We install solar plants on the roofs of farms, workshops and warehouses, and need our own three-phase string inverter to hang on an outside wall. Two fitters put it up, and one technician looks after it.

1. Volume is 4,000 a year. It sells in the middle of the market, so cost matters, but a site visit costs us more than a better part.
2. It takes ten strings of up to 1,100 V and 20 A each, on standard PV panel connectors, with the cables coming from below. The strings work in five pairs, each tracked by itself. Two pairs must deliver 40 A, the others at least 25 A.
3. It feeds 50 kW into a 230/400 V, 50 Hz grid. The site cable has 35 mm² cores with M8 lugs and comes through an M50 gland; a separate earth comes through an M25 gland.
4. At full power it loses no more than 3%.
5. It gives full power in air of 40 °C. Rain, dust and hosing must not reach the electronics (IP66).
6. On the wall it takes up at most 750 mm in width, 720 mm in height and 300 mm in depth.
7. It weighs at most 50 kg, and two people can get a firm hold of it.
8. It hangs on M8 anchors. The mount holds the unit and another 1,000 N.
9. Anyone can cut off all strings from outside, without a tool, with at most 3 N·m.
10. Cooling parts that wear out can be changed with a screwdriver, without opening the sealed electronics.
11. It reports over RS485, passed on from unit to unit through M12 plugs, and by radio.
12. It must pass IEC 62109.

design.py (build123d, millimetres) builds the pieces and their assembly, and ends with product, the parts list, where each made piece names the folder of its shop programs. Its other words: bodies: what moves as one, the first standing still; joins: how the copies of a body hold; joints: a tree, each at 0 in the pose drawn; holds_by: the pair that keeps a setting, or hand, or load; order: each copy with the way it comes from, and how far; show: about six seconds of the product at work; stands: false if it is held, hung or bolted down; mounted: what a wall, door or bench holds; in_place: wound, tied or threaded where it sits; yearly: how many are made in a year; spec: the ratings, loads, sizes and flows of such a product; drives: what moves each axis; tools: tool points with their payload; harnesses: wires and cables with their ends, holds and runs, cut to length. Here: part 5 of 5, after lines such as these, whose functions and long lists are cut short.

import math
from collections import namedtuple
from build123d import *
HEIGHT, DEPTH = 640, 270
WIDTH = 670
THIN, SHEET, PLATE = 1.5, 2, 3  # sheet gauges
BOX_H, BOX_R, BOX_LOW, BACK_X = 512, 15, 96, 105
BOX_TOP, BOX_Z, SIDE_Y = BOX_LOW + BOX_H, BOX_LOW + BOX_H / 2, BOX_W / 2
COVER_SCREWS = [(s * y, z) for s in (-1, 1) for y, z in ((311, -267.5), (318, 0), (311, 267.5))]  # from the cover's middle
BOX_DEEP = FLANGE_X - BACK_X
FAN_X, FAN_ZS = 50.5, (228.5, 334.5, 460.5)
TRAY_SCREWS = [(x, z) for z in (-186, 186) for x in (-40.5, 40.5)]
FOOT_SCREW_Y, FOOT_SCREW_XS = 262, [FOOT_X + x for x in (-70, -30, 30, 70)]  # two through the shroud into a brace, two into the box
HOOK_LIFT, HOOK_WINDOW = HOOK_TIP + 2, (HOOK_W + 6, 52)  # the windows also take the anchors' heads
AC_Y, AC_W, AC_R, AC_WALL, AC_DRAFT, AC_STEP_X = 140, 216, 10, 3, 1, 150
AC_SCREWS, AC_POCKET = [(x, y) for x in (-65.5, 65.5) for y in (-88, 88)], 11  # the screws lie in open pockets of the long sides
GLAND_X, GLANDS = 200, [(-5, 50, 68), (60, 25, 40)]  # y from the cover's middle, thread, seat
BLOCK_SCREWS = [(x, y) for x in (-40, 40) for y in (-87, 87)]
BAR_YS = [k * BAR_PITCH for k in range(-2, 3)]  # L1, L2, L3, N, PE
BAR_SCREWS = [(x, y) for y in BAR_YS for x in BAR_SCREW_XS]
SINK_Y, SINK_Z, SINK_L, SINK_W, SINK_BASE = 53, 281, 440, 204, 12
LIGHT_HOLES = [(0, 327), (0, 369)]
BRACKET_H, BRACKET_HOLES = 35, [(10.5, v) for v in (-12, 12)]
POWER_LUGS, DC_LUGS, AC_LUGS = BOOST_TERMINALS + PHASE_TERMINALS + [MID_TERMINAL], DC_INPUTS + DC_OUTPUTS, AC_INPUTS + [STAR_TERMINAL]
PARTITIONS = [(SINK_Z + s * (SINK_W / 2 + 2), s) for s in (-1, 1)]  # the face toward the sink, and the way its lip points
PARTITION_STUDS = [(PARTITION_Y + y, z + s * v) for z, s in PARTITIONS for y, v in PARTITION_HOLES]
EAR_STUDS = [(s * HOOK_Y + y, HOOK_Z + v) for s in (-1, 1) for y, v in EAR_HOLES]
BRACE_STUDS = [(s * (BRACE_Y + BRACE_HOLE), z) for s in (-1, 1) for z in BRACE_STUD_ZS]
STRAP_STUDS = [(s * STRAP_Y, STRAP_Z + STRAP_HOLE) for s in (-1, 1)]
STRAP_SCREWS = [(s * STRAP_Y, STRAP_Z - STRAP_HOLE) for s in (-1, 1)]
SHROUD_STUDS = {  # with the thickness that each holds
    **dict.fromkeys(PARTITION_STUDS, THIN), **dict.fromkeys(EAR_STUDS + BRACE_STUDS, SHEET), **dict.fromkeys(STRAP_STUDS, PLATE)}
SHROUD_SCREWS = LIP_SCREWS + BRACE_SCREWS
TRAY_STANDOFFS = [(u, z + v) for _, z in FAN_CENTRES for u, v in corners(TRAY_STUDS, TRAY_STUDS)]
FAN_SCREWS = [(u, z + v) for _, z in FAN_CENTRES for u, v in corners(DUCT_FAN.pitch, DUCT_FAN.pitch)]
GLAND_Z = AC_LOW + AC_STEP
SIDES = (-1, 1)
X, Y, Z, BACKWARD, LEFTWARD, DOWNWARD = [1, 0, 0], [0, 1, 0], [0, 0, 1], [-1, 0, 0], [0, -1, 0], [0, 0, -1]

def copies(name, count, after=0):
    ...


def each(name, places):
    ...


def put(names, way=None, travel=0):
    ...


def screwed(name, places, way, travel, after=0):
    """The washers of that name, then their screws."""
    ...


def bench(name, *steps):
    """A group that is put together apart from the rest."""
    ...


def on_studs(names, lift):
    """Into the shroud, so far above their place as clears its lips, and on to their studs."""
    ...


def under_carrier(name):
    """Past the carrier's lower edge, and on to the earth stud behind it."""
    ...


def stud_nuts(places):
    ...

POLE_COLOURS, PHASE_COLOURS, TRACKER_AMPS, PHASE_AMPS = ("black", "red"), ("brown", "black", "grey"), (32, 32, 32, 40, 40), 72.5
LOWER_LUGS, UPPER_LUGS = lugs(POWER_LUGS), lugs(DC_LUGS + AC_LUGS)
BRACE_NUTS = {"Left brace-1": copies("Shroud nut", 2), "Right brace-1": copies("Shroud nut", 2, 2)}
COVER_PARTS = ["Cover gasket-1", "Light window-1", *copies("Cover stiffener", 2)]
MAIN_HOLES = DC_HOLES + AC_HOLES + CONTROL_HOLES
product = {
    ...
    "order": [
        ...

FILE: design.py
        put(each("Light post", LIGHT_HOLES), X, 80), put("Light board-1", X, 20), *screwed("Board", LIGHT_HOLES, X, 20, len(MAIN_HOLES)),

        # Grid terminals and the upper leads; the earth bar's stud is pressed in once the bar stands through its slot
        bench("grid terminals", put("Terminal block-1"),
              put(each("Grid stud", BAR_YS), DOWNWARD, 120), put([*each("Grid bar", BAR_YS[:-1]), "Earth bar-1"], DOWNWARD, 120),
              put(each("Bar screw", BAR_SCREWS), DOWNWARD, 120), put("Earth bar stud-1", BACKWARD, 100),
              *[put(each(name, BAR_YS), DOWNWARD, 120) for name in ("Grid washer", "Grid nut")], put("Terminal gasket-1", Z, 90)),
        put("@grid terminals", DOWNWARD, 120), *screwed("Block", BLOCK_SCREWS, DOWNWARD, 60),
        put([*UPPER_LUGS, "Earth lug-2"], X, 70), put("Earth washer-5", X, 70), put("Earth nut-8", X, 70), under_carrier("Earth lug-1"),
        *screwed("Terminal", DC_LUGS + AC_LUGS, X, 70, len(POWER_LUGS)),
        put(each("Bar washer", BAR_YS), X, 60), put(each("Bar bolt", BAR_YS), X, 70), under_carrier("Earth washer-2"), under_carrier("Earth nut-5"),

        # The rear inner fan goes in last, over the carrier's top edge, and comes out the same way
        {"put": ["@inner fan 2"], "path": [[0, 0, 45], [BOX_DEEP, 0, 0]]}, *screwed("Bracket", BRACKET_HOLES, X, 90, len(BRACKET_HOLES)),

        # Covers. The earth lead's second nut goes on while the cover is held before the box
        *[put(name, LEFTWARD, 30) for name in ("Bond lug-1", "Earth washer-3", "Earth nut-6")],
        bench("cover", put("Cover-1"),
              *[put(names, BACKWARD, 40) for names in ("Cover stud-1", COVER_PARTS, "Cover stud washer-1", "Bond lug-2", "Earth washer-4", "Earth nut-7")]),
        put("@cover", X, 40), put(each("Cover screw", COVER_SCREWS), X, 30),
        bench("terminal cover", put("Terminal cover-1"), *[put([f"Grid entry {name}-1", f"Earth entry {name}-1"], DOWNWARD, 30) for name in ("seal", "plug")],
              put(["Grid entry nut-1", "Earth entry nut-1"], Z, 90)),
        put("@terminal cover", DOWNWARD, 60), *screwed("Terminal cover", AC_SCREWS, DOWNWARD, 110),
        put(["Socket cap-1", "Bus terminator-1", "Radio stick-1"], DOWNWARD, 100),

        # Duct, which is coated once baffle and gussets are welded in, and fans
        *[bench(f"brace {k}", put(brace), put(nuts, Z, 80)) for k, (brace, nuts) in enumerate(BRACE_NUTS.items(), 1)],
        bench("shroud", put("Shroud-1"), put(copies("Leg nut", 4), Y, 20), put(copies("Leg nut", 4, 4), LEFTWARD, 20),
              put(each("Shroud stud", SHROUD_STUDS), BACKWARD, 20), put(each("Leg gusset", SIDES), X, 110),
              {"put": ["Baffle-1"], "path": [[0, 0, 20], [BACK_X, 0, 0]]},
              on_studs(["@brace 1"], 20), on_studs(["@brace 2"], 20), on_studs(each("Partition", PARTITIONS), 20),
              on_studs(each("Hanging ear", SIDES) + each("Handle strap", SIDES), -20),
              put(stud_nuts(PARTITION_STUDS + BRACE_STUDS), X, 110), on_studs(stud_nuts(EAR_STUDS + STRAP_STUDS), -7)),
        put("@shroud", BACKWARD, 110), *screwed("Shroud", SHROUD_SCREWS, BACKWARD, 130), *screwed("Strap", STRAP_SCREWS, BACKWARD, 130),
        bench("grille", put("Outlet grille-1"), put("Lock nut-1", LEFTWARD, 20)), put("@grille", Y, 50), *screwed("Grille", TRAY_SCREWS, Y, 50),
        bench("tray", put("Fan tray-1"), put(each("Tray standoff", TRAY_STANDOFFS), LEFTWARD, 20)),
        bench("fan unit", put("Fan plate-1"), *[put([f"Duct fan frame-{k}", f"Duct fan rotor-{k}"], Y, 50) for k in (1, 2, 3)],
              put(each("Finger guard", FAN_ZS), LEFTWARD, 20), put("Finger guard-4", Y, 20), put(each("Duct fan screw", FAN_SCREWS), LEFTWARD, 60),
              put(each("Duct fan nut", FAN_SCREWS), Y, 20), put("@tray", LEFTWARD, 20), *screwed("Fan plate", TRAY_STANDOFFS, Y, 60)),
        put("@fan unit", LEFTWARD, 100), *screwed("Tray", TRAY_SCREWS, LEFTWARD, 50),

        # Feet and wall plate. On site the plate goes on the wall first, and the unit is lowered on to its hooks
        put(each("Foot", SIDES), DOWNWARD, 100), *screwed("Foot", 2 * FOOT_SCREW_XS, DOWNWARD, 110),
        {"put": ["Wall plate-1"], "path": [[0, 0, -HOOK_LIFT], [-40, 0, 0]]}, put("Lock washer-1", Y, 50), put("Lock screw-1", Y, 50),
    ],
    "show": [
        {"move": {"rear isolator": 90, "front isolator": 90}, "seconds": 1},
        {"move": {"rear isolator": 0}, "seconds": 0.6}, {"move": {"front isolator": 0}, "seconds": 0.6},
        {"light": True, "seconds": 0.5},
        {"move": {"fan 1": 1800, "fan 2": 1800, "fan 3": 1800, "inner fan 1": 900, "inner fan 2": 900},
         "seconds": 3.5, "steady": True},
    ],
    "stands": False,
    "mounted": ["Wall plate-1"],
    "spec": {
        "size": [DEPTH + SHEET, WIDTH, HEIGHT], "grams": 40000,
        # The grid's side, behind an outside 100 A breaker; strings and link reach 1,100 V DC, and IP66 holds for the box, not the duct
        "volts": 400, "amps": PHASE_AMPS, "hz": 50, "ka": 10, "watts": 50000, "cooling": "forced air", "ip": 66,
        "watts_lost": 1200,  # at full power from strings at 400 V; 930 from 600 V, where the boost stages hardly work
        "mates": [["PV minus socket-1", "PV female"], ["PV plus socket-1", "PV male"], ["Grid stud-1", "stud M8"], ["Earth stud-1", "stud M6"],
                  *[["Terminal cover-1", f"gland hole M{d}", [GLAND_X, AC_Y + y, GLAND_Z], DOWNWARD] for y, d, _ in GLANDS],
                  ["Heat sink-1", "sink 17", [BACK_X, SINK_Y, SINK_Z], X], ["Supply core-1", "ETD core 34"], ["Supply former-1", "ETD bobbin 34"]],
        "swap": {"pull": LEFTWARD, "grip": "Fan tray-1", "release": "four screws and a plug", "live": False, "tools": True},
        "loads": [{"on": "Box back-1", "newtons": 1570, "way": DOWNWARD, "at": [BACK_X, 0, BOX_Z]},  # with its own weight, four times that of 50 kg on the wall mount
                  {"joint": "rear isolator", "newton_metres": 2.5}, {"joint": "front isolator", "newton_metres": 2.5}],
    },
}
